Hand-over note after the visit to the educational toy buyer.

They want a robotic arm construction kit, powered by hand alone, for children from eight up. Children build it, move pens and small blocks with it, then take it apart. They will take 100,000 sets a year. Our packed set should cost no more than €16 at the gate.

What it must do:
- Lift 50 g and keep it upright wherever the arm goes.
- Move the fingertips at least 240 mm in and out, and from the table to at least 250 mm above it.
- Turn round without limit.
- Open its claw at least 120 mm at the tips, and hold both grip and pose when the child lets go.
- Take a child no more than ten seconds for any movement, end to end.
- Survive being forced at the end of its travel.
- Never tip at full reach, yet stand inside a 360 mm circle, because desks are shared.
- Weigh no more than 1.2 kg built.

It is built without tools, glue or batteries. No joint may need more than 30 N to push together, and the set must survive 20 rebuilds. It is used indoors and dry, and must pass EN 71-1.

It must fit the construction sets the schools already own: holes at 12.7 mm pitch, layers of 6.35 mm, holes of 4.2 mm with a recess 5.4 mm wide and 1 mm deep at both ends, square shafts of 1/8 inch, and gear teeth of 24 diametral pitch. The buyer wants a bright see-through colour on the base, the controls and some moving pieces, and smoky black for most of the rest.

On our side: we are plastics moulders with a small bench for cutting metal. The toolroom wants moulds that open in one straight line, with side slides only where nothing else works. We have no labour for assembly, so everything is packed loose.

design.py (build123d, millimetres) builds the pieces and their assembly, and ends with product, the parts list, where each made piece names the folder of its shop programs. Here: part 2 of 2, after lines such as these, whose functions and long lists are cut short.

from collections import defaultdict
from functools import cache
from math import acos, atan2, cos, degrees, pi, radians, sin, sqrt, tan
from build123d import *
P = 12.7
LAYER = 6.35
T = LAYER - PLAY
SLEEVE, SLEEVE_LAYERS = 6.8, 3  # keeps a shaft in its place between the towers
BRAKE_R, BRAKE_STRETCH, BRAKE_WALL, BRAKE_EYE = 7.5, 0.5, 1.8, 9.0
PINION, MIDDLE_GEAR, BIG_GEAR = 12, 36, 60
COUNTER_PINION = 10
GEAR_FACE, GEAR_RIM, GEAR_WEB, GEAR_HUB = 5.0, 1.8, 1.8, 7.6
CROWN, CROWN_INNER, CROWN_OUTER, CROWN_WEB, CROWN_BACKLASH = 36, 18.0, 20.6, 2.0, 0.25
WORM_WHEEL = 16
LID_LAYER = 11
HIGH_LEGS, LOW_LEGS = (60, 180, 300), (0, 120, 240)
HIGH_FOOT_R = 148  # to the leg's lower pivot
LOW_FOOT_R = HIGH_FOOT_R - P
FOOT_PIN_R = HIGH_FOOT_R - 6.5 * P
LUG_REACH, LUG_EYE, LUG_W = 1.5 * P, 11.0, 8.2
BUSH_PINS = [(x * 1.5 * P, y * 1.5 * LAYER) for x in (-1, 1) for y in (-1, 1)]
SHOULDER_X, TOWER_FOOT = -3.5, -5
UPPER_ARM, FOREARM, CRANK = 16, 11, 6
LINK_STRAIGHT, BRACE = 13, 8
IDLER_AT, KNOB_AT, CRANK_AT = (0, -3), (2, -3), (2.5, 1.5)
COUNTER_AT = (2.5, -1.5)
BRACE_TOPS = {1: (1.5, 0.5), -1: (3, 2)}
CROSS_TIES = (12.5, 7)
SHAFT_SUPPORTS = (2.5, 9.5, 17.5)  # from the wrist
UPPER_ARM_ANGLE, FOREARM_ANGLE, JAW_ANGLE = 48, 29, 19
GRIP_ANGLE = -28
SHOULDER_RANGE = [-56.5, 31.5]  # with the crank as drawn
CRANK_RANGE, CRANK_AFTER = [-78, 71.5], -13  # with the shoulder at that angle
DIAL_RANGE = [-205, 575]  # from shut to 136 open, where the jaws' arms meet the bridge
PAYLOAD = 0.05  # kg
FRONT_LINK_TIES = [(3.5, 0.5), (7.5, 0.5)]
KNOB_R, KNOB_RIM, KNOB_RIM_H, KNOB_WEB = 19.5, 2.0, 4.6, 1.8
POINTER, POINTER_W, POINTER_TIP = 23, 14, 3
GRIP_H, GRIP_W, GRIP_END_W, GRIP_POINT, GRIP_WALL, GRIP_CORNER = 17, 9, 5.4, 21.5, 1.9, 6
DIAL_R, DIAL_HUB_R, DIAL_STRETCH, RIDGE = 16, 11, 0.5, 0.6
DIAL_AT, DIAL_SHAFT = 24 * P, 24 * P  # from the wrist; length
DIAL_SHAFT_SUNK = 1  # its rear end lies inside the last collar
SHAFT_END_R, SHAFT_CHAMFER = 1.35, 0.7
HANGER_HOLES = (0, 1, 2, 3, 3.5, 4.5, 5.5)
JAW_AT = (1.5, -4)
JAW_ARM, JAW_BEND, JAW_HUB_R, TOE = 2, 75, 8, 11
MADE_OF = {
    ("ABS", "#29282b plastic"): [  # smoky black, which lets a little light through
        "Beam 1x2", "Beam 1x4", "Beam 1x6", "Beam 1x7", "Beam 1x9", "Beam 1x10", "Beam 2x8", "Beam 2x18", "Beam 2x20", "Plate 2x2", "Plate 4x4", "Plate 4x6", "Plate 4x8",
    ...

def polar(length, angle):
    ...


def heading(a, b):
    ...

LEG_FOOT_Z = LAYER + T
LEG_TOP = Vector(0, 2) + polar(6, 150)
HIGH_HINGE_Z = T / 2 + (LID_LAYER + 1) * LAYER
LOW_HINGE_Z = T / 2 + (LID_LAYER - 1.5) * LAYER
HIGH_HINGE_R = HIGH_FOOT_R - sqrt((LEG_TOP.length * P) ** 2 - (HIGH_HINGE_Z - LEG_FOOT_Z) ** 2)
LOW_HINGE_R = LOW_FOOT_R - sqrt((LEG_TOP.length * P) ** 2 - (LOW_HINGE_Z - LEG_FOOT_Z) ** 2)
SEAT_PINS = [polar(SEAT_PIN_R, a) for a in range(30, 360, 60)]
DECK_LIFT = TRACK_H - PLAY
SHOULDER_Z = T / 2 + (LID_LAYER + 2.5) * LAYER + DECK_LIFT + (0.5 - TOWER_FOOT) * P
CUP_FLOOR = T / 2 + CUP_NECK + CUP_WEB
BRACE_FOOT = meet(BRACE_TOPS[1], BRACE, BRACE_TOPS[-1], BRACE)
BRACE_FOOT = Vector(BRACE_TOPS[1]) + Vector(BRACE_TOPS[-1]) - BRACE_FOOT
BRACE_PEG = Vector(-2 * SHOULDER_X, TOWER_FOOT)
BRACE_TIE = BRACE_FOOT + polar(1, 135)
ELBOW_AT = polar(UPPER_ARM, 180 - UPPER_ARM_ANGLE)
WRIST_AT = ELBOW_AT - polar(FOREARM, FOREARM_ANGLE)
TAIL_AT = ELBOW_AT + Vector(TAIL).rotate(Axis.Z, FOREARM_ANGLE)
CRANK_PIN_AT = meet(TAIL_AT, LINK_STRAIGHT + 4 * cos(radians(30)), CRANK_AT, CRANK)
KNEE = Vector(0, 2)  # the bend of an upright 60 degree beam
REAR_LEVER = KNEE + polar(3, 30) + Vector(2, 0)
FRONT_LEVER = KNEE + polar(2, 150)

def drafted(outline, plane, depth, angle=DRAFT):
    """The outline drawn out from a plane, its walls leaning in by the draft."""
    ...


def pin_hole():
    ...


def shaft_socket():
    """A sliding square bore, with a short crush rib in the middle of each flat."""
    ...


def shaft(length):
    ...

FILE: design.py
def make_knob():
    floor, top = -T / 2 + KNOB_WEB, T / 2 + GRIP_H
    with BuildSketch() as grip:
        Polygon((-KNOB_R + 0.4, -GRIP_END_W / 2), (0, -GRIP_W / 2), (GRIP_POINT, -GRIP_END_W / 2), (GRIP_POINT, GRIP_END_W / 2), (0, GRIP_W / 2), (-KNOB_R + 0.4, GRIP_END_W / 2), align=None)
    with BuildSketch() as slot:
        heel, toe, tip, belly = 1.5 * GRIP_WALL - KNOB_R, GRIP_POINT - 1.5 * GRIP_WALL, GRIP_END_W / 2 - GRIP_WALL + 0.2, GRIP_W / 2 - GRIP_WALL
        Polygon((heel, -tip), (0, -belly), (toe, -tip), (toe, tip), (0, belly), (heel, tip), align=None)
    with BuildSketch() as pointer:
        Polygon((KNOB_R - KNOB_RIM, -POINTER_W / 2), (POINTER, -POINTER_TIP / 2), (POINTER, POINTER_TIP / 2), (KNOB_R - KNOB_RIM, POINTER_W / 2), align=None)
    with BuildSketch() as relief:
        for start, end in ((3 - KNOB_R, -GEAR_HUB / 2 - 1), (GEAR_HUB / 2 + 1, GRIP_POINT - 2)):
            with Locations(((start + end) / 2, 0)):
                Rectangle(end - start, GRIP_W / 3)
    with BuildPart() as knob:
        add(drafted(grip.sketch, Plane.XY.offset(-T / 2), T + GRIP_H))
        fillet(knob.edges().filter_by(Axis.Y).group_by(Axis.Z)[-1], GRIP_CORNER)
        with BuildSketch(Plane.XZ):
            Polygon((0, -T / 2), (KNOB_R, -T / 2), (KNOB_R - 0.1, KNOB_RIM_H - T / 2), (KNOB_R - KNOB_RIM + 0.1, KNOB_RIM_H - T / 2), (KNOB_R - KNOB_RIM, floor), (0, floor), align=None)
        revolve(axis=Axis.Z)
        add(drafted(pointer.sketch, Plane.XY.offset(-T / 2), KNOB_RIM_H))
        add(drafted(slot.sketch, Plane((0, 0, top), x_dir=(1, 0, 0), z_dir=(0, 0, -1)), GRIP_H), mode=Mode.SUBTRACT)
        add([drafted(face, Plane.XY.offset(-T / 2), T - KNOB_WEB) for face in relief.faces()], mode=Mode.SUBTRACT)
        add(shaft_socket(), mode=Mode.SUBTRACT)
    return knob.part


def ridged_hub(radius):
    """A wheel with a ridge that keeps it in its rubber ring."""
    with BuildPart() as hub:
        with BuildSketch(Plane.XZ):
            Polygon((0, 0), (radius + RIDGE, 0), (radius, T / 2), (radius - GEAR_RIM, T / 2), (radius - GEAR_RIM - 0.1, GEAR_WEB / 2),
                    (GEAR_HUB / 2 + 0.1, GEAR_WEB / 2), (GEAR_HUB / 2, T / 2), (0, T / 2), align=None)
            mirror(about=Plane.XZ)
        revolve(axis=Axis.Z)
        add(shaft_socket(), mode=Mode.SUBTRACT)
    return hub.part


def grooved_bore(radius):
    with BuildPart() as tool:
        with BuildSketch(Plane.XZ):
            Polygon((0, -T / 2), (radius, -T / 2), (radius + RIDGE, 0), (radius, T / 2), (0, T / 2), align=None)
        revolve(axis=Axis.Z)
    return tool.part


def make_dial_hub():
    return ridged_hub(DIAL_HUB_R)


def make_dial_tyre():
    with BuildPart() as tyre:
        Cylinder(DIAL_R, T)
        fillet(tyre.edges().filter_by(GeomType.CIRCLE), 2)
        add(grooved_bore(DIAL_HUB_R - DIAL_STRETCH), mode=Mode.SUBTRACT)
    return tyre.part


def make_brake_drum():
    return ridged_hub(BRAKE_R)


def make_brake_band():
    """A ring with two eyes that are pinned to the tower plate."""
    with BuildPart() as band:
        with BuildSketch():
            Circle(BRAKE_R - BRAKE_STRETCH + BRAKE_WALL)
            SlotCenterToCenter(2 * P, BRAKE_EYE)
        extrude(amount=T / 2, both=True)
        add([grooved_bore(BRAKE_R - BRAKE_STRETCH), *[Pos(side * P, 0) * pin_hole() for side in (1, -1)]], mode=Mode.SUBTRACT)
    return band.part


# ---------------------------------------------------------------- shafts
SHAFT_LENGTHS = {32: 5 * LAYER, 44: 7 * LAYER, 51: 8 * LAYER, 64: 10 * LAYER, 76: 12 * LAYER, 89: 14 * LAYER, 102: 16 * LAYER, 305: DIAL_SHAFT}


def make_shaft_32():
    return shaft(SHAFT_LENGTHS[32])


def make_shaft_44():
    return shaft(SHAFT_LENGTHS[44])


def make_shaft_51():
    return shaft(SHAFT_LENGTHS[51])


def make_shaft_64():
    return shaft(SHAFT_LENGTHS[64])


def make_shaft_76():
    return shaft(SHAFT_LENGTHS[76])


def make_shaft_89():
    return shaft(SHAFT_LENGTHS[89])


def make_shaft_102():
    return shaft(SHAFT_LENGTHS[102])


def shaft_chamfer(end):
    return [(SHAFT_END_R, end * DIAL_SHAFT / 2), (SHAFT_END_R + SHAFT_CHAMFER, end * (DIAL_SHAFT / 2 - SHAFT_CHAMFER))]


def make_shaft_305():
    """Both ends are chamfered all round, which takes off the saw's burr."""
    with BuildPart() as bar:
        add(shaft(DIAL_SHAFT))
        with BuildSketch(Plane.XZ):
            for end in (1, -1):
                Polygon(*shaft_chamfer(end), (SHAFT_END_R + SHAFT_CHAMFER, end * DIAL_SHAFT / 2), align=None)
        revolve(axis=Axis.Z, mode=Mode.SUBTRACT)
    return bar.part


# ---------------------------------------------------------------- building the model
places, bodies, joins = defaultdict(list), defaultdict(list), []


class Stage:
    """A group that is built aside, step by step. It notes each copy's place, body and joins."""

    def __init__(self, name, body, travel=130):
        self.name, self.body, self.travel, self.steps = name, body, travel, []

    def step(self, names, way):
        """The way in is a direction, or a list of moves from the place outward."""
        if isinstance(way, list):
            self.steps.append({"put": list(names), "path": [list(move) for move in way]})
        else:
            self.steps.append({"put": list(names), **({"from": list(way), "travel": self.travel} if way else {})})

    def put_all(self, piece, spots, way=None, snap=(), press=(), body=None):
        names = []
        for where in spots:
            places[piece].append(where)
            names.append(f"{piece}-{len(places[piece])}")
            joins.extend([names[-1], other, how] for how, others in (("snap", snap), ("press", press)) for other in others)
        bodies[body or self.body] += names
        self.step(names, way)
        return names

    def put(self, piece, where, way=None, **how):
        return self.put_all(piece, [where], way, **how)[0]

    def take(self, group, way=None, snap=(), press=()):
        self.steps.append({"group": group.name, "steps": group.steps})
        self.step(["@" + group.name], way)
        joins.extend([a, b, how] for how, pairs in (("snap", snap), ("press", press)) for a, b in pairs)


def at(frame, point, layer=0, turn=0):
    """A place in a frame: a point in pitches, a layer along its Z."""
    return frame * Pos(Vector(point) * P + Vector(0, 0, layer * LAYER)) * Rot(0, 0, turn)


def through(frame, points, layer, side):
    """Places for pins whose flange lies in a layer, and whose front points along the frame's Z to that side."""
    return [at(frame, point, layer) * Rot(0, -90 * side, 0) for point in points]


def along(frame, x=0, y=0, z=0):
    return (frame * Pos(x, y, z)).position - frame.position


def meshing(driver_teeth, driver_turn, teeth, line):
    """The turn of a gear that lies in this direction from its driver."""
    return line + 180 + 180 / teeth - (driver_turn - line) * driver_teeth / teeth


FLIP, UP = Rot(180, 0, 0), Vector(0, 0, 1)
GROUND = Pos(0, 0, T / 2)
ON_TRACK = GROUND * Pos(0, 0, DECK_LIFT)
TOWER = Plane.XZ.location * Pos(SHOULDER_X * P, SHOULDER_Z)  # the arm's plane; its Z points to the near side
UPPER = at(TOWER, (0, 0), turn=180 - UPPER_ARM_ANGLE)
CRANK_ARM = at(TOWER, CRANK_AT, turn=heading(CRANK_AT, CRANK_PIN_AT))
ELBOW, WRIST = at(TOWER, ELBOW_AT), at(TOWER, WRIST_AT)
FORE = at(TOWER, WRIST_AT, turn=FOREARM_ANGLE)
SUPPORTS = FORE * Rot(0, 90, 0)  # its Z runs along the forearm to the rear
DIAL_AXIS = SUPPORTS * Rot(0, 0, FOREARM_ANGLE * CROWN / PINION % 90)
CLAW = WRIST * Rot(0, 90, 0)  # across the arm: X to the far side, Y up, Z to the rear
WORM_AXIS = CLAW * Rot(-90, 0, 0)
NEAR, FAR = 1, -1
SIDE_NAME = {NEAR: "near", FAR: "far"}
OUT = {side: along(TOWER, z=side) for side in (NEAR, FAR)}
CRANK_TURN = heading(CRANK_AT, CRANK_PIN_AT)
COUNTER_TURN = meshing(BIG_GEAR, CRANK_TURN, PINION, heading(CRANK_AT, COUNTER_AT))
BIG_GEAR_TURN = {NEAR: 180 - UPPER_ARM_ANGLE, FAR: meshing(COUNTER_PINION, COUNTER_TURN, BIG_GEAR, heading(COUNTER_AT, (0, 0)))}
IDLER_TURN = {side: meshing(BIG_GEAR, turn, PINION, heading((0, 0), IDLER_AT)) for side, turn in BIG_GEAR_TURN.items()}
brakes, open_sides = {}, {}


def build_leg(angle):
    """Two struts between two bent beams, with the brackets at both ends."""
    high = angle in HIGH_LEGS
    foot_r, hinge_r, hinge_z = (HIGH_FOOT_R, HIGH_HINGE_R, HIGH_HINGE_Z) if high else (LOW_FOOT_R, LOW_HINGE_R, LOW_HINGE_Z)
    radial = Rot(0, 0, angle) * Plane.XZ.location
    lean = heading((foot_r, LEG_FOOT_Z), (hinge_r, hinge_z)) - heading((0, 0), LEG_TOP)
    frame, hinge = radial * Pos(foot_r, LEG_FOOT_Z) * Rot(0, 0, lean), radial * Pos(hinge_r, hinge_z)
    holes, out = [KNEE + polar(k, 150) for k in (1, 2)], along(frame, z=1)
    leg = Stage(f"leg at {angle}", "base", 60)
    struts = [leg.put("Beam 1x6", at(frame, holes[0], -0.5, 150))]
    pins = leg.put_all("Pin 2x2", through(frame, holes + [LEG_TOP] * (not high), 0, 1), out, snap=struts)
    struts += [leg.put("Beam 1x6", at(frame, holes[0], 0.5, 150), out, snap=pins)]
    knee = leg.put("Bent beam 60", at(frame, KNEE, -1.5, 90), -out, snap=pins[:2])
    bracket = leg.put("Foot bracket", Rot(0, 0, angle) * Pos(foot_r, 0, LEG_FOOT_Z) * Rot(0, 0, 90), out, snap=[knee])
    leg.put("Bent beam 60", at(frame, KNEE, 1.5, 90), out, snap=[*pins[:2], bracket])
    tops = []
    for side, strut in zip((-1, 1), struts):
        if high:
            pin_ = leg.put_all("Pin 1x2", through(hinge, [(0, 0)], side, side), out * side, snap=[strut])
            leg.put("Spacer", at(hinge, (0, 0), 1.5 * side), out * side, snap=pin_)
            tops.append(leg.put("Leg lug", at(hinge, (0, 0), 2.5 * side) * Rot(-90, 0, 0), out * side, snap=pin_))
        else:
            tops.append(leg.put("Small corner", at(hinge, (0, 0), 1.5 * side, 180), out * side, snap=pins[2:]))
    return leg, bracket, tops


def build_turntable():
    """The bush goes up through the seat, and is pinned to the deck."""
    table = Stage("turntable", "turret", 40)
    bush = table.put("Turntable bush", at(ON_TRACK, (0, 0), LID_LAYER + 1))
    pins = table.put_all("Pin 1x1", through(ON_TRACK, [Vector(hole) / P for hole in BUSH_PINS], LID_LAYER + 1.5, 1), UP, snap=[bush])
    seat = table.put("Turntable seat", at(GROUND, (0, 0), LID_LAYER + 1), UP, body="base")
    return table, seat, table.put("Deck", at(ON_TRACK, (0, 0), LID_LAYER + 2), UP, snap=pins)


def build_base():
    base = Stage("base", "base", 110)
    floor = base.put("Drum floor", at(GROUND, (0, 0), 1))
    foot_pins = {}
    for angle in sorted(HIGH_LEGS + LOW_LEGS):
        frame, pivot = GROUND * Rot(0, 0, angle), (HIGH_FOOT_R if angle in HIGH_LEGS else LOW_FOOT_R) / P
        pins = base.put_all("Pin 1x1", through(frame, [(FOOT_PIN_R / P, v) for v in (-0.5, 0.5)], 0.5, 1), -UP, snap=[floor])
        foot = base.put("Beam 2x8", at(frame, (pivot - 6.5, -0.5)), -UP, snap=pins)
        foot_pins[angle] = base.put("Pin 1x1", through(frame, [(pivot, 0)], 0.5, 1)[0], UP, snap=[foot])
    for angle in LOW_LEGS:
        base.put("Drum wall", at(GROUND, (0, 0), (LID_LAYER + 1) / 2, angle), UP)
    corners = []
    for angle in LOW_LEGS:
        leg, bracket, tops = build_leg(angle)
        base.take(leg, UP, snap=[(bracket, foot_pins[angle])])
        corners += tops
    lid = base.put("Drum lid", at(GROUND, (0, 0), LID_LAYER), UP, snap=corners)
    for angle in HIGH_LEGS:
        spots = [((HIGH_HINGE_R - LUG_REACH) / P, side * 2.5 * LAYER / P) for side in (1, -1)]
        pins = base.put_all("Pin 1x1", through(GROUND * Rot(0, 0, angle), spots, LID_LAYER + 0.5, 1), UP, snap=[lid])
        leg, bracket, tops = build_leg(angle)
        base.take(leg, UP, snap=[(bracket, foot_pins[angle]), *zip(tops, pins)])
    pins = base.put_all("Pin 1x1", through(GROUND, [hole / P for hole in SEAT_PINS], LID_LAYER + 0.5, 1), UP, snap=[lid])
    table, seat, deck = build_turntable()
    base.take(table, UP, snap=[(pin_, seat) for pin_ in pins])
    return base, deck


def rear_lever(stage, frame, inner, layer, side):
    """Pins a 30 degree beam onto an upright 60 degree beam."""
    pins = stage.put_all("Pin 1x1", through(frame, [KNEE + polar(k, 30) for k in (1, 2)], layer * side, side), OUT[side], snap=[inner])
    return stage.put("Bent beam 30", at(frame, KNEE + polar(3, 30), (layer + 0.5) * side, 30) * FLIP, OUT[side], snap=pins)


def build_gearbox(side):
    """One side of the turret: tower plate, anchor, brace, brake, and the first gear stage from the knob."""
    name, out = SIDE_NAME[side], OUT[side]
    box, idler, knob = Stage(f"{name} gearbox", "turret", 70), f"{name} idler", f"{name} knob"
    tower = box.put("Plate 4x8", at(TOWER, (3, TOWER_FOOT), 6.5 * side, 90))
    pins = box.put_all("Pin 1x1", through(TOWER, [(u, TOWER_FOOT) for u in (0, 1)], 6 * side, side), -out, snap=[tower])
    feet = [box.put("Corner connector", at(TOWER, (0, TOWER_FOOT), 5.5 * side), -out, snap=pins)]
    pins = box.put_all("Pin 1x1", through(TOWER, [(0, 1), KNEE, BRACE_TOPS[side]], 7 * side, side), out, snap=[tower])
    anchor = box.put("Bent beam 60", at(TOWER, KNEE, 7.5 * side, 90) * FLIP, out, snap=pins[:2])
    brace = box.put("Beam 1x9", at(TOWER, BRACE_TOPS[side], 7.5 * side, heading(BRACE_TOPS[side], BRACE_FOOT)), out, snap=pins[2:])
    pins = box.put_all("Pin 1x2", through(TOWER, [BRACE_FOOT], 7 * side, -side), -out, snap=[brace])
    box.put("Spacer", at(TOWER, BRACE_FOOT, 6.5 * side), -out, snap=pins)
    feet += [box.put("Brace bracket", at(TOWER, BRACE_PEG, 5.5 * side), -out, snap=pins)]
    anchor = rear_lever(box, TOWER, anchor, 8, side)

    knob_turn = meshing(MIDDLE_GEAR, IDLER_TURN[side], PINION, heading(IDLER_AT, KNOB_AT))
    knob_turn -= round((knob_turn - GRIP_ANGLE) * PINION / 360) * 360 / PINION
    idler_bar = [box.put("Shaft 44", at(TOWER, IDLER_AT, 5.5 * side, IDLER_TURN[side]), out, body=idler)]
    box.put("Gear 36", at(TOWER, IDLER_AT, 7.5 * side, IDLER_TURN[side]), out, press=idler_bar, body=idler)
    bar = [box.put("Shaft 32", at(TOWER, KNOB_AT, 7.5 * side, knob_turn), out, body=knob)]
    box.put("Pinion 12", at(TOWER, KNOB_AT, 7.5 * side, knob_turn), out, press=bar, body=knob)
    drum = box.put("Brake drum", at(TOWER, KNOB_AT, 5.5 * side, knob_turn), -out, press=bar, body=knob)
    pins = box.put_all("Pin 1x1", through(TOWER, [Vector(KNOB_AT) + (u, 0) for u in (-1, 1)], 6 * side, side), -out, snap=[tower])
    brakes[side] = [drum, box.put("Brake band", at(TOWER, KNOB_AT, 5.5 * side), -out, snap=pins)]

    pins = box.put_all("Pin 1x2", through(TOWER, [(u, TOWER_FOOT) for u in (2, 3)], 7 * side, side), out, snap=[tower])
    feet += [box.put("Corner connector", at(TOWER, (2, TOWER_FOOT), 7.5 * side), out, snap=pins)]
    pins += box.put_all("Standoff 6", through(TOWER, [(3, TOWER_FOOT + 3)], 7.5 * side, side), out, snap=[tower])
    open_sides[side] = pins, bar, knob_turn
    return box, feet, anchor, idler_bar


def close_gearbox(robot, side, deck):
    """The outer plate, its rear foot and the knob go on once the turret stands on the deck."""
    (pegs, bar, knob_turn), out = open_sides[side], OUT[side]
    foot = robot.put("Corner connector", at(TOWER, (4, TOWER_FOOT), 7.5 * side), [UP * (LAYER + 1), out * robot.travel], snap=[deck], body="turret")
    pins = robot.put_all("Pin 1x1", through(TOWER, [(u, TOWER_FOOT) for u in (4, 5)], 8 * side, side), out, snap=[foot], body="turret")
    robot.put("Plate 4x6", at(TOWER, (0, TOWER_FOOT), 8.5 * side), out, snap=pegs + pins, body="turret")
    robot.put("Knob", at(TOWER, KNOB_AT, 9.5 * side, knob_turn) * Rot(90 - 90 * side, 0, 0), out, press=bar, body=f"{SIDE_NAME[side]} knob")


def fit_clutch(turret, side, bar):
    """The slip gear goes in between the towers from the front, and outward onto the idler's shaft."""
    idler, frame = f"{SIDE_NAME[side]} idler", at(TOWER, IDLER_AT, 5.5 * side, IDLER_TURN[side]) * Rot(90 + 90 * side, 0, 0)
    spring, seated = "Clutch spring" if side == NEAR else "Light clutch spring", CUP_FLOOR + LAYER / 2
    for piece, z, grip in (("Clutch pinion", 0, ()), (spring, seated, bar), ("Collar", seated + LAYER, bar)):
        turret.put(piece, frame * Pos(0, 0, z), [along(frame, z=4.5 * LAYER - z), along(TOWER, x=-turret.travel)], press=grip, body=idler)


def build_countershaft():
    """It takes the elbow's drive from the far 60-tooth gear to the high one."""
    counter, frame = Stage("countershaft", "countershaft", 110), at(TOWER, COUNTER_AT, turn=COUNTER_TURN)
    bar = [counter.put("Shaft 89", frame)]
    for piece, layer in (("Pinion 12", -0.5), ("Collar", -1.5), ("Collar", -4.5), ("Pinion 10", -5.5), ("Collar", 0.5), ("Collar", 2.5)):
        counter.put(piece, at(frame, (0, 0), layer), OUT[NEAR if layer > 0 else FAR], press=bar)
    counter.put("Sleeve", at(frame, (0, 0), 3 + SLEEVE_LAYERS / 2), OUT[NEAR])
    return counter


def build_crank():
    """The high gear between two crank beams."""
    crank, holes = Stage("crank", "crank", 110), [(1, 0), (2, 0)]
    gear = crank.put("Gear 60", at(CRANK_ARM, (0, 0), -0.5))
    pins = crank.put_all("Pin 2x2", through(CRANK_ARM, holes, 0, 1), OUT[NEAR], snap=[gear])
    for hole, pin_ in zip(holes, pins):
        crank.put("Spacer", at(CRANK_ARM, hole, 0.5), OUT[NEAR], snap=[pin_])
    for side in (NEAR, FAR):
        crank.put("Beam 1x7", at(CRANK_ARM, (0, 0), 1.5 * side), OUT[side], snap=pins)
    bar = [crank.put("Shaft 89", CRANK_ARM, OUT[NEAR], press=[gear])]
    for side in (NEAR, FAR):
        crank.put("Collar", at(CRANK_ARM, (0, 0), 2.5 * side), OUT[side], press=bar)
        crank.put("Sleeve", at(CRANK_ARM, (0, 0), (3 + SLEEVE_LAYERS / 2) * side), OUT[side])
    return crank

def build_turret():
    """From the far side to the near one, with the upper arm and the crank between the two gearboxes."""
    turret, near, axle = Stage("turret", "upper arm", 170), OUT[NEAR], "shoulder shaft"
    box, feet, far_anchor, far_bar = build_gearbox(FAR)
    turret.take(box)
    geared = at(TOWER, (0, 0), turn=BIG_GEAR_TURN[FAR])
    bar = [turret.put("Shaft 102", geared, near, body=axle)]
    turret.put("Gear 60", at(geared, (0, 0), -5.5), near, press=bar, body=axle)
    beams = {FAR: turret.put("Beam 2x18", at(UPPER, (-0.5, -0.5), -4.5), near)}
    ties = turret.put_all("Cross tie", [at(UPPER, (CROSS_TIES[0], 0)) * Rot(0, 90, 0), at(UPPER, (CROSS_TIES[1], -0.5), turn=90) * Rot(0, 90, 0)], near, snap=[beams[FAR]])
    turret.put("Collar", at(geared, (0, 0), -3.5), near, press=bar, body=axle)
    turret.take(build_countershaft(), near)
    turret.take(build_crank(), near)
    turret.put("Collar", at(geared, (0, 0), 3.5), near, press=bar, body=axle)
    beams[NEAR] = turret.put("Beam 2x18", at(UPPER, (-0.5, -0.5), 4.5), near, snap=ties)
    pins = turret.put_all("Pin 1x1", through(UPPER, [(1, 0), (2, 0)], 5, 1), near, snap=[beams[NEAR]])
    turret.put("Arm gear", at(UPPER, (0, 0), 5.5), near, snap=pins)
    rod = turret.put("Standoff 64", through(TOWER, [BRACE_TIE], 0, 1)[0], near, snap=feet[1:2], body="turret")
    box, near_feet, near_anchor, near_bar = build_gearbox(NEAR)
    turret.take(box, near, snap=[(rod, near_feet[1])])
    fit_clutch(turret, FAR, far_bar)
    fit_clutch(turret, NEAR, near_bar)
    return turret, feet + near_feet, {NEAR: near_anchor, FAR: far_anchor}


def build_forearm_side(side):
    """A beam, with a plate inside it that gives the elbow's pin a second seat."""
    cheek, out = Stage(f"{SIDE_NAME[side]} forearm beam", "forearm", 30), OUT[side]
    beam_ = cheek.put("Beam 2x20", at(FORE, (-0.5, -0.5), 2.5 * side))
    pins = cheek.put_all("Pin 1x1", through(FORE, [(FOREARM + u, u) for u in (-0.5, 0.5)], 2 * side, side), -out, snap=[beam_])
    return cheek, beam_, cheek.put("Plate 2x2", at(FORE, (FOREARM - 0.5, -0.5), 1.5 * side), -out, snap=pins)


def build_forearm():
    """Two beams on three shaft supports, with the dial's shaft, the yoke and the crown gear."""
    arm, near, back = Stage("forearm", "forearm", 90), OUT[NEAR], along(FORE, x=1)
    beams, plates = {}, {}
    cheek, beams[FAR], plates[FAR] = build_forearm_side(FAR)
    arm.take(cheek)
    dial = Stage("dial shaft", "dial", 320)
    bar = [dial.put("Shaft 305", DIAL_AXIS * Pos(0, 0, DIAL_AT + LAYER + T / 2 - DIAL_SHAFT_SUNK - DIAL_SHAFT / 2))]
    dial.put("Pinion 12", at(DIAL_AXIS, (0, 0), 3), -back, press=bar)
    dial.put("Collar", at(DIAL_AXIS, (0, 0), 2), -back, press=bar)
    dial.put("Spacer", at(DIAL_AXIS, (0, 0), 4), back)
    supports = [dial.put("Shaft support", at(SUPPORTS, (0, 0), 2 * SHAFT_SUPPORTS[0]), back, body="forearm")]
    dial.put("Collar", at(DIAL_AXIS, (0, 0), 2 * SHAFT_SUPPORTS[0] + 1), back, press=bar)
    supports += [dial.put("Shaft support", at(SUPPORTS, (0, 0), 2 * u), back, body="forearm") for u in SHAFT_SUPPORTS[1:]]
    dial.put("Collar", DIAL_AXIS * Pos(0, 0, DIAL_AT - LAYER), back, press=bar)
    wheel = Stage("dial", "dial", 30)
    hub = wheel.put("Dial hub", DIAL_AXIS * Pos(0, 0, DIAL_AT))
    wheel.put("Dial tyre", DIAL_AXIS * Pos(0, 0, DIAL_AT), back, press=[hub])
    dial.take(wheel, back, press=[(hub, bar[0])])
    dial.put("Collar", DIAL_AXIS * Pos(0, 0, DIAL_AT + LAYER), back, press=bar)
    arm.take(dial, near, snap=[(support, beams[FAR]) for support in supports])
    axle = arm.put("Shaft 76", WRIST, near, body="crown")
    arm.put("Collar", at(WRIST, (0, 0), -1.5), near, press=[axle], body="crown")
    arm.put("Wrist yoke", WRIST, near, body="wrist")
    arm.put("Crown gear", at(WRIST, (0, 0), 1.5) * FLIP, near, press=[axle], body="crown")
    cheek, beams[NEAR], plates[NEAR] = build_forearm_side(NEAR)
    arm.take(cheek, near, snap=[(beams[NEAR], support) for support in supports])
    return arm, axle, {side: (beams[side], plates[side]) for side in SIDE_NAME}


def jaw_frame(side):
    """Its X runs outward along the jaw's arm, its Y up."""
    return at(CLAW, (-side * JAW_AT[0], JAW_AT[1])) * Rot(0, 90 + 90 * side, 0) * Rot(0, 0, -JAW_ANGLE)


def build_jaw(side):
    """A worm wheel and an arm on one shaft, a finger beam, and the fork on its bar."""
    frame, back = jaw_frame(side), along(CLAW, z=1)
    rear = -side  # the way of the frame's Z to the rear
    jaw = Stage(f"{SIDE_NAME[side]} jaw", f"{SIDE_NAME[side]} jaw", 60)
    bar = [jaw.put("Shaft 51", at(frame, (0, 0), -rear))]
    jaw.put("Worm wheel", frame * Rot(90 + 90 * side, 0, 0), back, press=bar)
    jaw.put("Collar", at(frame, (0, 0), 1.5 * rear), back, press=bar)
    arm = jaw.put("Jaw arm", at(frame, (0, 0), -1.5 * rear), -back, press=bar)
    finger = at(frame, (JAW_ARM, 0), turn=-JAW_BEND)
    pins = jaw.put_all("Pin 1x1", through(finger, [(0, 0), (1, 0)], -rear, rear), back, snap=[arm])
    beam_ = jaw.put("Finger", at(finger, (0, 0), -0.5 * rear), back, snap=pins)
    pins = jaw.put_all("Pin 1x2", through(finger, [(3, 0)], 0, -rear), back, snap=[beam_])
    lugs = [jaw.put("Small corner", at(finger, (3, 0), layer * rear), back * way, snap=pins) for layer, way in ((-1.5, -1), (0.5, 1))]
    palm = at(finger, (3, 0)) * Rot(90, 0, 0) * Rot(0, 0, 90)  # its Z points inward, its Y up the finger
    inward = along(palm, z=1)
    holder = jaw.put("Fork bar", at(palm, (0, 0), 1.5), inward, snap=lugs)
    pins = jaw.put_all("Pin 1x1", through(palm, [(u * rear, 0) for u in (-0.25, 0.75)], 2, 1), inward, snap=[holder])
    jaw.put("Fork", at(palm, (0, 0), 2.5), inward, snap=pins)
    return jaw, bar


def claw_plate(claw, rear, pegs):
    """The front or rear plate with the small plate under it."""
    wall, out = Stage(f"claw {'rear' if rear > 0 else 'front'}", "wrist", 40), along(CLAW, z=rear)
    big = wall.put("Plate 4x4", at(CLAW, (-1.5, -6), 2.5 * rear))
    pins = wall.put_all("Pin 1x1", through(CLAW, [(-0.5, -6), (0.5, -6)], 2 * rear, rear), -out, snap=[big])
    wall.put("Plate 2x2", at(CLAW, (-0.5, -7), 1.5 * rear), -out, snap=pins)
    claw.take(wall, out, snap=[(peg_, big) for peg_ in pegs])
    return big


def build_claw():
    """The worm in its frame, the two jaws, and the hangers."""
    claw, back = Stage("claw", "wrist", 90), along(CLAW, z=1)
    across = WORM_AXIS * Rot(0, 0, 90)
    bridge = claw.put("Claw bridge", at(across, (0, 0), -6))
    posts = claw.put_all("Standoff 6", through(across, [(-0.5, 0), (0.5, 0)], -5, 1), UP, snap=[bridge])
    claw.put("Beam 1x2", at(across, (-0.5, 0), -4), UP, snap=posts)
    bar = [claw.put("Shaft 64", at(WORM_AXIS, (0, 0), -5.5), UP, body="worm")]
    claw.put("Pinion 12", at(WORM_AXIS, (0, 0), -3), UP, press=bar, body="worm")
    claw.put("Collar", at(WORM_AXIS, (0, 0), -2), UP, press=bar, body="worm")
    claw.put("Worm", at(WORM_AXIS, (0, 0), 2 * JAW_AT[1]), -UP, press=bar, body="worm")
    pegs = [bridge, claw.put("Shaft support", at(across, (0, 0), -10), -UP)]
    rear = claw_plate(claw, 1, pegs)
    bars = {}
    for side in (NEAR, FAR):
        jaw, bars[side] = build_jaw(side)
        claw.take(jaw, -back)
    claw_plate(claw, -1, pegs)
    hangers = {}
    for side in (NEAR, FAR):
        claw.put("Collar", at(jaw_frame(side), (0, 0), 3.5 * side), -back, press=bars[side], body=f"{SIDE_NAME[side]} jaw")
        posts = []
        for piece, rows in (("Small corner", HANGER_HOLES[-3:-2]), ("Corner connector", HANGER_HOLES[-2:])):
            corner = claw.put(piece, at(WRIST, (2, -rows[0]), 2 * side, -90), back, snap=[rear])
            posts += claw.put_all("Standoff 3", through(WRIST, [(2, -v) for v in rows], 2.75 * side, side), OUT[side], snap=[corner])
        hangers[side] = claw.put("Hanger", at(WRIST, (2, 0), 3.5 * side), OUT[side], snap=posts)
    return claw, hangers


def build_bell_crank(side):
    name, out = f"{SIDE_NAME[side]} bell crank", OUT[side]
    bell = Stage(name, name, 50)
    front = bell.put("Bell beam", at(ELBOW, KNEE, 3.5 * side, 90))
    post = bell.put_all("Standoff 6", through(ELBOW, [KNEE], 4.5 * side, side), out, snap=[front])
    rear = bell.put("Bell beam", at(ELBOW, KNEE, 5.5 * side, 90) * FLIP, out, snap=post)
    return bell, front, rear_lever(bell, ELBOW, rear, 6, side)


def build_drive_link():
    """Two runs of lapped beams, with both ends bent toward the arm."""
    link = Stage("drive link", "drive link", 50)
    frame = at(TOWER, TAIL_AT, turn=heading(TAIL_AT, CRANK_PIN_AT)) * Pos(polar(2 * P, 30))
    holes = [(u, 0) for u in (1, 2, 3, 4, LINK_STRAIGHT - 2, LINK_STRAIGHT - 1)]
    lap = link.put("Beam 1x4", at(frame, holes[0], -0.5))
    pins = link.put_all("Pin 2x2", through(frame, holes[:4], 0, 1), OUT[NEAR], snap=[lap])
    link.put("Beam 1x4", at(frame, holes[0], 0.5), OUT[NEAR], snap=pins)
    heads = {side: link.put("Link head", at(frame, (0, 0), 1.5 * side, 180), OUT[side], snap=pins[:2]) for side in (NEAR, FAR)}
    end = Stage("drive link foot", "drive link", 50)
    feet = {FAR: end.put("Bent beam 30", at(frame, (LINK_STRAIGHT, 0), -0.5) * FLIP)}
    low = end.put_all("Pin 2x2", through(frame, holes[4:], 0, 1), OUT[NEAR], snap=[feet[FAR]])
    feet[NEAR] = end.put("Bent beam 30", at(frame, (LINK_STRAIGHT, 0), 0.5) * FLIP, OUT[NEAR], snap=low)
    long_beam = link.put("Beam 1x10", at(frame, holes[2], -1.5), OUT[FAR], snap=pins[2:])
    link.take(end, OUT[NEAR], snap=[(pin_, long_beam) for pin_ in low])
    link.put("Beam 1x10", at(frame, holes[2], 1.5), OUT[NEAR], snap=pins[2:] + low)
    return link, heads, feet


def build_robot():
    robot, deck = build_base()
    turret, feet, anchors = build_turret()
    robot.take(turret, UP, snap=[(foot, deck) for foot in feet])
    for side in (FAR, NEAR):
        close_gearbox(robot, side, deck)

    arm, axle, cheeks = build_forearm()
    claw, hangers = build_claw()
    arm.take(claw, -UP)
    levers, rod = {}, []
    for side in (FAR, NEAR):
        out = OUT[side]
        levers[side] = arm.put("Bent beam 60", at(WRIST, KNEE, 3.5 * side, 90), out, snap=rod, body="wrist")
        rod = rod or arm.put_all("Pivot standoff", through(WRIST, [FRONT_LEVER], 0, 1), -out, snap=[levers[side]], body="wrist")
        pins = arm.put_all("Pin 1x1", through(WRIST, [(1, 0), (2, 0)], 4 * side, side), out, snap=[hangers[side]], body="wrist")
        pins += arm.put_all("Pin 1x1", through(WRIST, [(0, 1)], 4 * side, side), out, snap=[levers[side]], body="wrist")
        arm.put("Angle beam", at(WRIST, (0, 0), 4.5 * side), out, snap=pins, body="wrist")
        arm.put("Collar", at(WRIST, (0, 0), 5.5 * side), out, press=[axle], body="crown")

    # Each elbow pin holds its bell crank on the upper arm, and is pushed home once the forearm lies between the two.
    bells, pins = {}, {}
    for side in (FAR, NEAR):
        bells[side] = build_bell_crank(side)
        robot.take(bells[side][0], UP)
        pins[side] = robot.put("Elbow pin", through(ELBOW, [(0, 0)], 6 * side, -side)[0], OUT[side], body="forearm")
    robot.take(arm, along(FORE, y=1), snap=[(pin_, seat) for side, pin_ in pins.items() for seat in cheeks[side]])
    robot.steps[-1]["aside"] = {pin_: list(OUT[side] * 2 * LAYER) for side, pin_ in pins.items()}

    link, heads, ends = build_drive_link()
    robot.take(link, along(TOWER, x=1))
    front_link = at(WRIST, FRONT_LEVER, turn=FOREARM_ANGLE)
    ties = []
    for side in (FAR, NEAR):
        out, name = OUT[side], SIDE_NAME[side]
        robot.put("Pivot pin", through(TOWER, [TAIL_AT], 3 * side, -side)[0], out, snap=[heads[side]], body="drive link")
        robot.put("Pivot pin", through(TOWER, [CRANK_PIN_AT], 2 * side, -side)[0], out, snap=[ends[side]], body="drive link")
        bell, front, lever = bells[side]
        robot.put("Long link", at(ELBOW, REAR_LEVER, 7.5 * side, -UPPER_ARM_ANGLE), UP, body=f"{name} long link")
        robot.put("Link pin", through(TOWER, [REAR_LEVER], 7 * side, side)[0], [-out * 3 * LAYER, along(TOWER, x=robot.travel)], snap=[anchors[side]], body="turret")
        robot.put("Link pin", through(ELBOW, [REAR_LEVER], 8 * side, -side)[0], out, snap=[lever], body=bell.body)
        short_link = robot.put("Front link", at(front_link, (0, 0), 4.5 * side), out, snap=rod + ties, body="front links")
        robot.put("Link pin", through(ELBOW, [FRONT_LEVER], 5 * side, -side)[0], out, snap=[front], body=bell.body)
        ties = ties or robot.put_all("Standoff 51", through(front_link, FRONT_LINK_TIES, 0, 1), -out, snap=[short_link], body="front links")
    return robot.steps


if __name__ == "__main__":
    order = build_robot()

    def copies(piece):
        shape = globals()["make_" + piece.lower().replace(" ", "_")]()
        return [where * shape for where in places[piece]]

    assembly = Compound(children=[
        *copies("Beam 1x2"),  # Beam 1x2
        *copies("Beam 1x4"),  # Beam 1x4
        *copies("Beam 1x6"),  # Beam 1x6
        *copies("Beam 1x7"),  # Beam 1x7
        *copies("Beam 1x9"),  # Beam 1x9
        *copies("Beam 1x10"),  # Beam 1x10
        *copies("Beam 2x8"),  # Beam 2x8
        *copies("Beam 2x18"),  # Beam 2x18
        *copies("Beam 2x20"),  # Beam 2x20
        *copies("Plate 2x2"),  # Plate 2x2
        *copies("Plate 4x4"),  # Plate 4x4
        *copies("Plate 4x6"),  # Plate 4x6
        *copies("Plate 4x8"),  # Plate 4x8
        *copies("Bent beam 30"),  # Bent beam 30
        *copies("Bent beam 60"),  # Bent beam 60
        *copies("Bell beam"),  # Bell beam
        *copies("Link head"),  # Link head
        *copies("Angle beam"),  # Angle beam
        *copies("Hanger"),  # Hanger
        *copies("Finger"),  # Finger
        *copies("Fork bar"),  # Fork bar
        *copies("Leg lug"),  # Leg lug
        *copies("Turntable seat"),  # Turntable seat
        *copies("Deck"),  # Deck
        *copies("Corner connector"),  # Corner connector
        *copies("Small corner"),  # Small corner
        *copies("Brace bracket"),  # Brace bracket
        *copies("Foot bracket"),  # Foot bracket
        *copies("Shaft support"),  # Shaft support
        *copies("Cross tie"),  # Cross tie
        *copies("Claw bridge"),  # Claw bridge
        *copies("Wrist yoke"),  # Wrist yoke
        *copies("Spacer"),  # Spacer
        *copies("Sleeve"),  # Sleeve
        *copies("Turntable bush"),  # Turntable bush
        *copies("Jaw arm"),  # Jaw arm
        *copies("Standoff 3"),  # Standoff 3
        *copies("Standoff 6"),  # Standoff 6
        *copies("Standoff 51"),  # Standoff 51
        *copies("Standoff 64"),  # Standoff 64
        *copies("Pivot standoff"),  # Pivot standoff
        *copies("Pin 1x1"),  # Pin 1x1
        *copies("Pin 1x2"),  # Pin 1x2
        *copies("Pin 2x2"),  # Pin 2x2
        *copies("Pivot pin"),  # Pivot pin
        *copies("Link pin"),  # Link pin
        *copies("Elbow pin"),  # Elbow pin
        *copies("Gear 36"),  # Gear 36
        *copies("Gear 60"),  # Gear 60
        *copies("Arm gear"),  # Arm gear
        *copies("Crown gear"),  # Crown gear
        *copies("Worm"),  # Worm
        *copies("Clutch spring"),  # Clutch spring
        *copies("Light clutch spring"),  # Light clutch spring
        *copies("Pinion 10"),  # Pinion 10
        *copies("Pinion 12"),  # Pinion 12
        *copies("Clutch pinion"),  # Clutch pinion
        *copies("Worm wheel"),  # Worm wheel
        *copies("Brake drum"),  # Brake drum
        *copies("Drum floor"),  # Drum floor
        *copies("Drum wall"),  # Drum wall
        *copies("Drum lid"),  # Drum lid
        *copies("Long link"),  # Long link
        *copies("Front link"),  # Front link
        *copies("Fork"),  # Fork
        *copies("Knob"),  # Knob
        *copies("Dial hub"),  # Dial hub
        *copies("Collar"),  # Collar
        *copies("Dial tyre"),  # Dial tyre
        *copies("Brake band"),  # Brake band
        *copies("Shaft 32"),  # Shaft 32
        *copies("Shaft 44"),  # Shaft 44
        *copies("Shaft 51"),  # Shaft 51
        *copies("Shaft 64"),  # Shaft 64
        *copies("Shaft 76"),  # Shaft 76
        *copies("Shaft 89"),  # Shaft 89
        *copies("Shaft 102"),  # Shaft 102
        *copies("Shaft 305"),  # Shaft 305
    ])

    def hinge(name, on, moves, frame, **more):
        return {"name": name, "type": "hinge", "on": on, "moves": moves, "at": list(frame.position), "axis": list(along(frame, z=1)), **more}

    def loop(a, b, frame):
        return {"between": [a, b], "at": list(frame.position), "axis": list(along(frame, z=1))}

    def couple(follows, drive, ratio, a, b):
        """The gear of kind a on the following body meshes with the gear of kind b on the driving one."""
        moved = {joint["name"]: bodies[joint["moves"]] + bodies[joint["on"]] for joint in joints}
        return {"follows": follows, "drive": drive, "ratio": ratio, "between": [next(c for c in moved[j] if c.startswith(kind)) for j, kind in ((follows, a), (drive, b))]}

    def work(base, shoulder, crank, dial, seconds):
        return {"move": {"base": base, "shoulder": shoulder, "elbow crank": crank, "claw dial": dial}, "seconds": seconds}

    joints = [
        hinge("base", "base", "turret", at(GROUND, (0, 0), LID_LAYER + 1)),
        hinge("shoulder", "turret", "upper arm", TOWER, range=SHOULDER_RANGE, after={"elbow crank": 0}, holds_by=brakes[NEAR]),
        hinge("elbow crank", "turret", "crank", CRANK_ARM, range=CRANK_RANGE, after={"shoulder": CRANK_AFTER}, holds_by=brakes[FAR]),
        hinge("elbow", "upper arm", "forearm", ELBOW),
        hinge("crown", "forearm", "crown", WRIST),
        hinge("wrist", "crown", "wrist", WRIST),
        hinge("drive link", "crank", "drive link", at(TOWER, CRANK_PIN_AT)),
        hinge("front links", "wrist", "front links", at(WRIST, FRONT_LEVER)),
        hinge("shoulder shaft", "turret", "shoulder shaft", TOWER),
        hinge("countershaft", "turret", "countershaft", at(TOWER, COUNTER_AT)),
        hinge("near jaw", "wrist", "near jaw", jaw_frame(NEAR)),
        hinge("far jaw", "wrist", "far jaw", jaw_frame(FAR)),
        hinge("worm", "wrist", "worm", at(WORM_AXIS, (0, 0), -6)),
        hinge("claw dial", "forearm", "dial", at(DIAL_AXIS, (0, 0), 2 * SHAFT_SUPPORTS[0]), range=DIAL_RANGE),  # the worm holds the jaws
    ]
    loops = [loop("drive link", "forearm", at(TOWER, TAIL_AT))]
    for side, name in SIDE_NAME.items():
        joints += [
            hinge(f"{name} bell crank", "upper arm", f"{name} bell crank", at(ELBOW, (0, 0), 4.5 * side)),
            hinge(f"{name} long link", "turret", f"{name} long link", at(TOWER, REAR_LEVER, 8 * side)),
            hinge(f"{name} idler", "turret", f"{name} idler", at(TOWER, IDLER_AT, 6.5 * side)),
            hinge(f"{name} knob", "turret", f"{name} knob", at(TOWER, KNOB_AT, 7.5 * side), holds_by=brakes[side]),
        ]
        loops += [loop(f"{name} long link", f"{name} bell crank", at(ELBOW, REAR_LEVER, 7 * side)), loop("front links", f"{name} bell crank", at(ELBOW, FRONT_LEVER, 4 * side))]
    couples = [
        couple("near idler", "shoulder", -BIG_GEAR / PINION, "Clutch pinion", "Arm gear"),
        couple("near knob", "near idler", -MIDDLE_GEAR / PINION, "Pinion", "Gear"),
        couple("countershaft", "elbow crank", -BIG_GEAR / PINION, "Pinion 12", "Gear"),
        couple("shoulder shaft", "countershaft", -COUNTER_PINION / BIG_GEAR, "Gear", "Pinion 10"),
        couple("far idler", "shoulder shaft", -BIG_GEAR / PINION, "Clutch pinion", "Gear"),
        couple("far knob", "far idler", -MIDDLE_GEAR / PINION, "Pinion", "Gear"),
        couple("crown", "claw dial", -PINION / CROWN, "Crown", "Pinion"),
        couple("worm", "wrist", -CROWN / PINION, "Pinion", "Crown"),
        couple("near jaw", "worm", -1 / WORM_WHEEL, "Worm wheel", "Worm"),
        couple("far jaw", "worm", -1 / WORM_WHEEL, "Worm wheel", "Worm"),
    ]

    # Worked by hand: it has no drives, cables or boards.
    product = {
        "name": "Construction kit robotic arm",
        "yearly": 100000,
        "pieces": {piece: {"folder": piece.lower().replace(" ", "_"), "material": material, "finish": finish}
                   for (material, finish), pieces in MADE_OF.items() for piece in pieces},
        "bodies": dict(bodies),
        "joins": joins,
        "joints": joints,
        "stops": [
            {"joint": "shoulder", "at": SHOULDER_RANGE[0], "between": ["Beam 2x20-1", "Cross tie-1"]},
            {"joint": "shoulder", "at": SHOULDER_RANGE[1], "between": ["Link head-1", "Shaft support-3"]},
            {"joint": "elbow crank", "at": CRANK_RANGE[0], "between": ["Bent beam 30-5", "Gear 60-2"]},
            {"joint": "elbow crank", "at": CRANK_RANGE[1], "between": ["Beam 2x20-1", "Cross tie-1"]},
        ],
        "loops": loops,
        "couples": couples,
        "order": order,
        "tools": [{"on": "Fork-1", "at": list(at(WRIST, (0, -10)).position), "payload_kg": PAYLOAD}],  # the point lies between the two forks
        "carries": [{"on": ["Fork-1", "Fork-2"], "newtons": round(9.81 * PAYLOAD, 1)}],
        "spec": {"grams": 950},
        "show": [  # the dial makes up for the wrist's turn, so that the grip stays shut
            work(0, 8, 40, 500, 1.2),  # open the claw and reach down
            work(0, 8, 40, -20, 0.7),  # grip
            work(0, -38, -74, -205, 1.4),  # lift
            work(180, -20, -20, -145, 1.2),  # swing round
            work(180, 8, 40, -20, 1.0),  # set down
            work(180, 0, 20, 450, 0.8),  # let go
        ],
    }
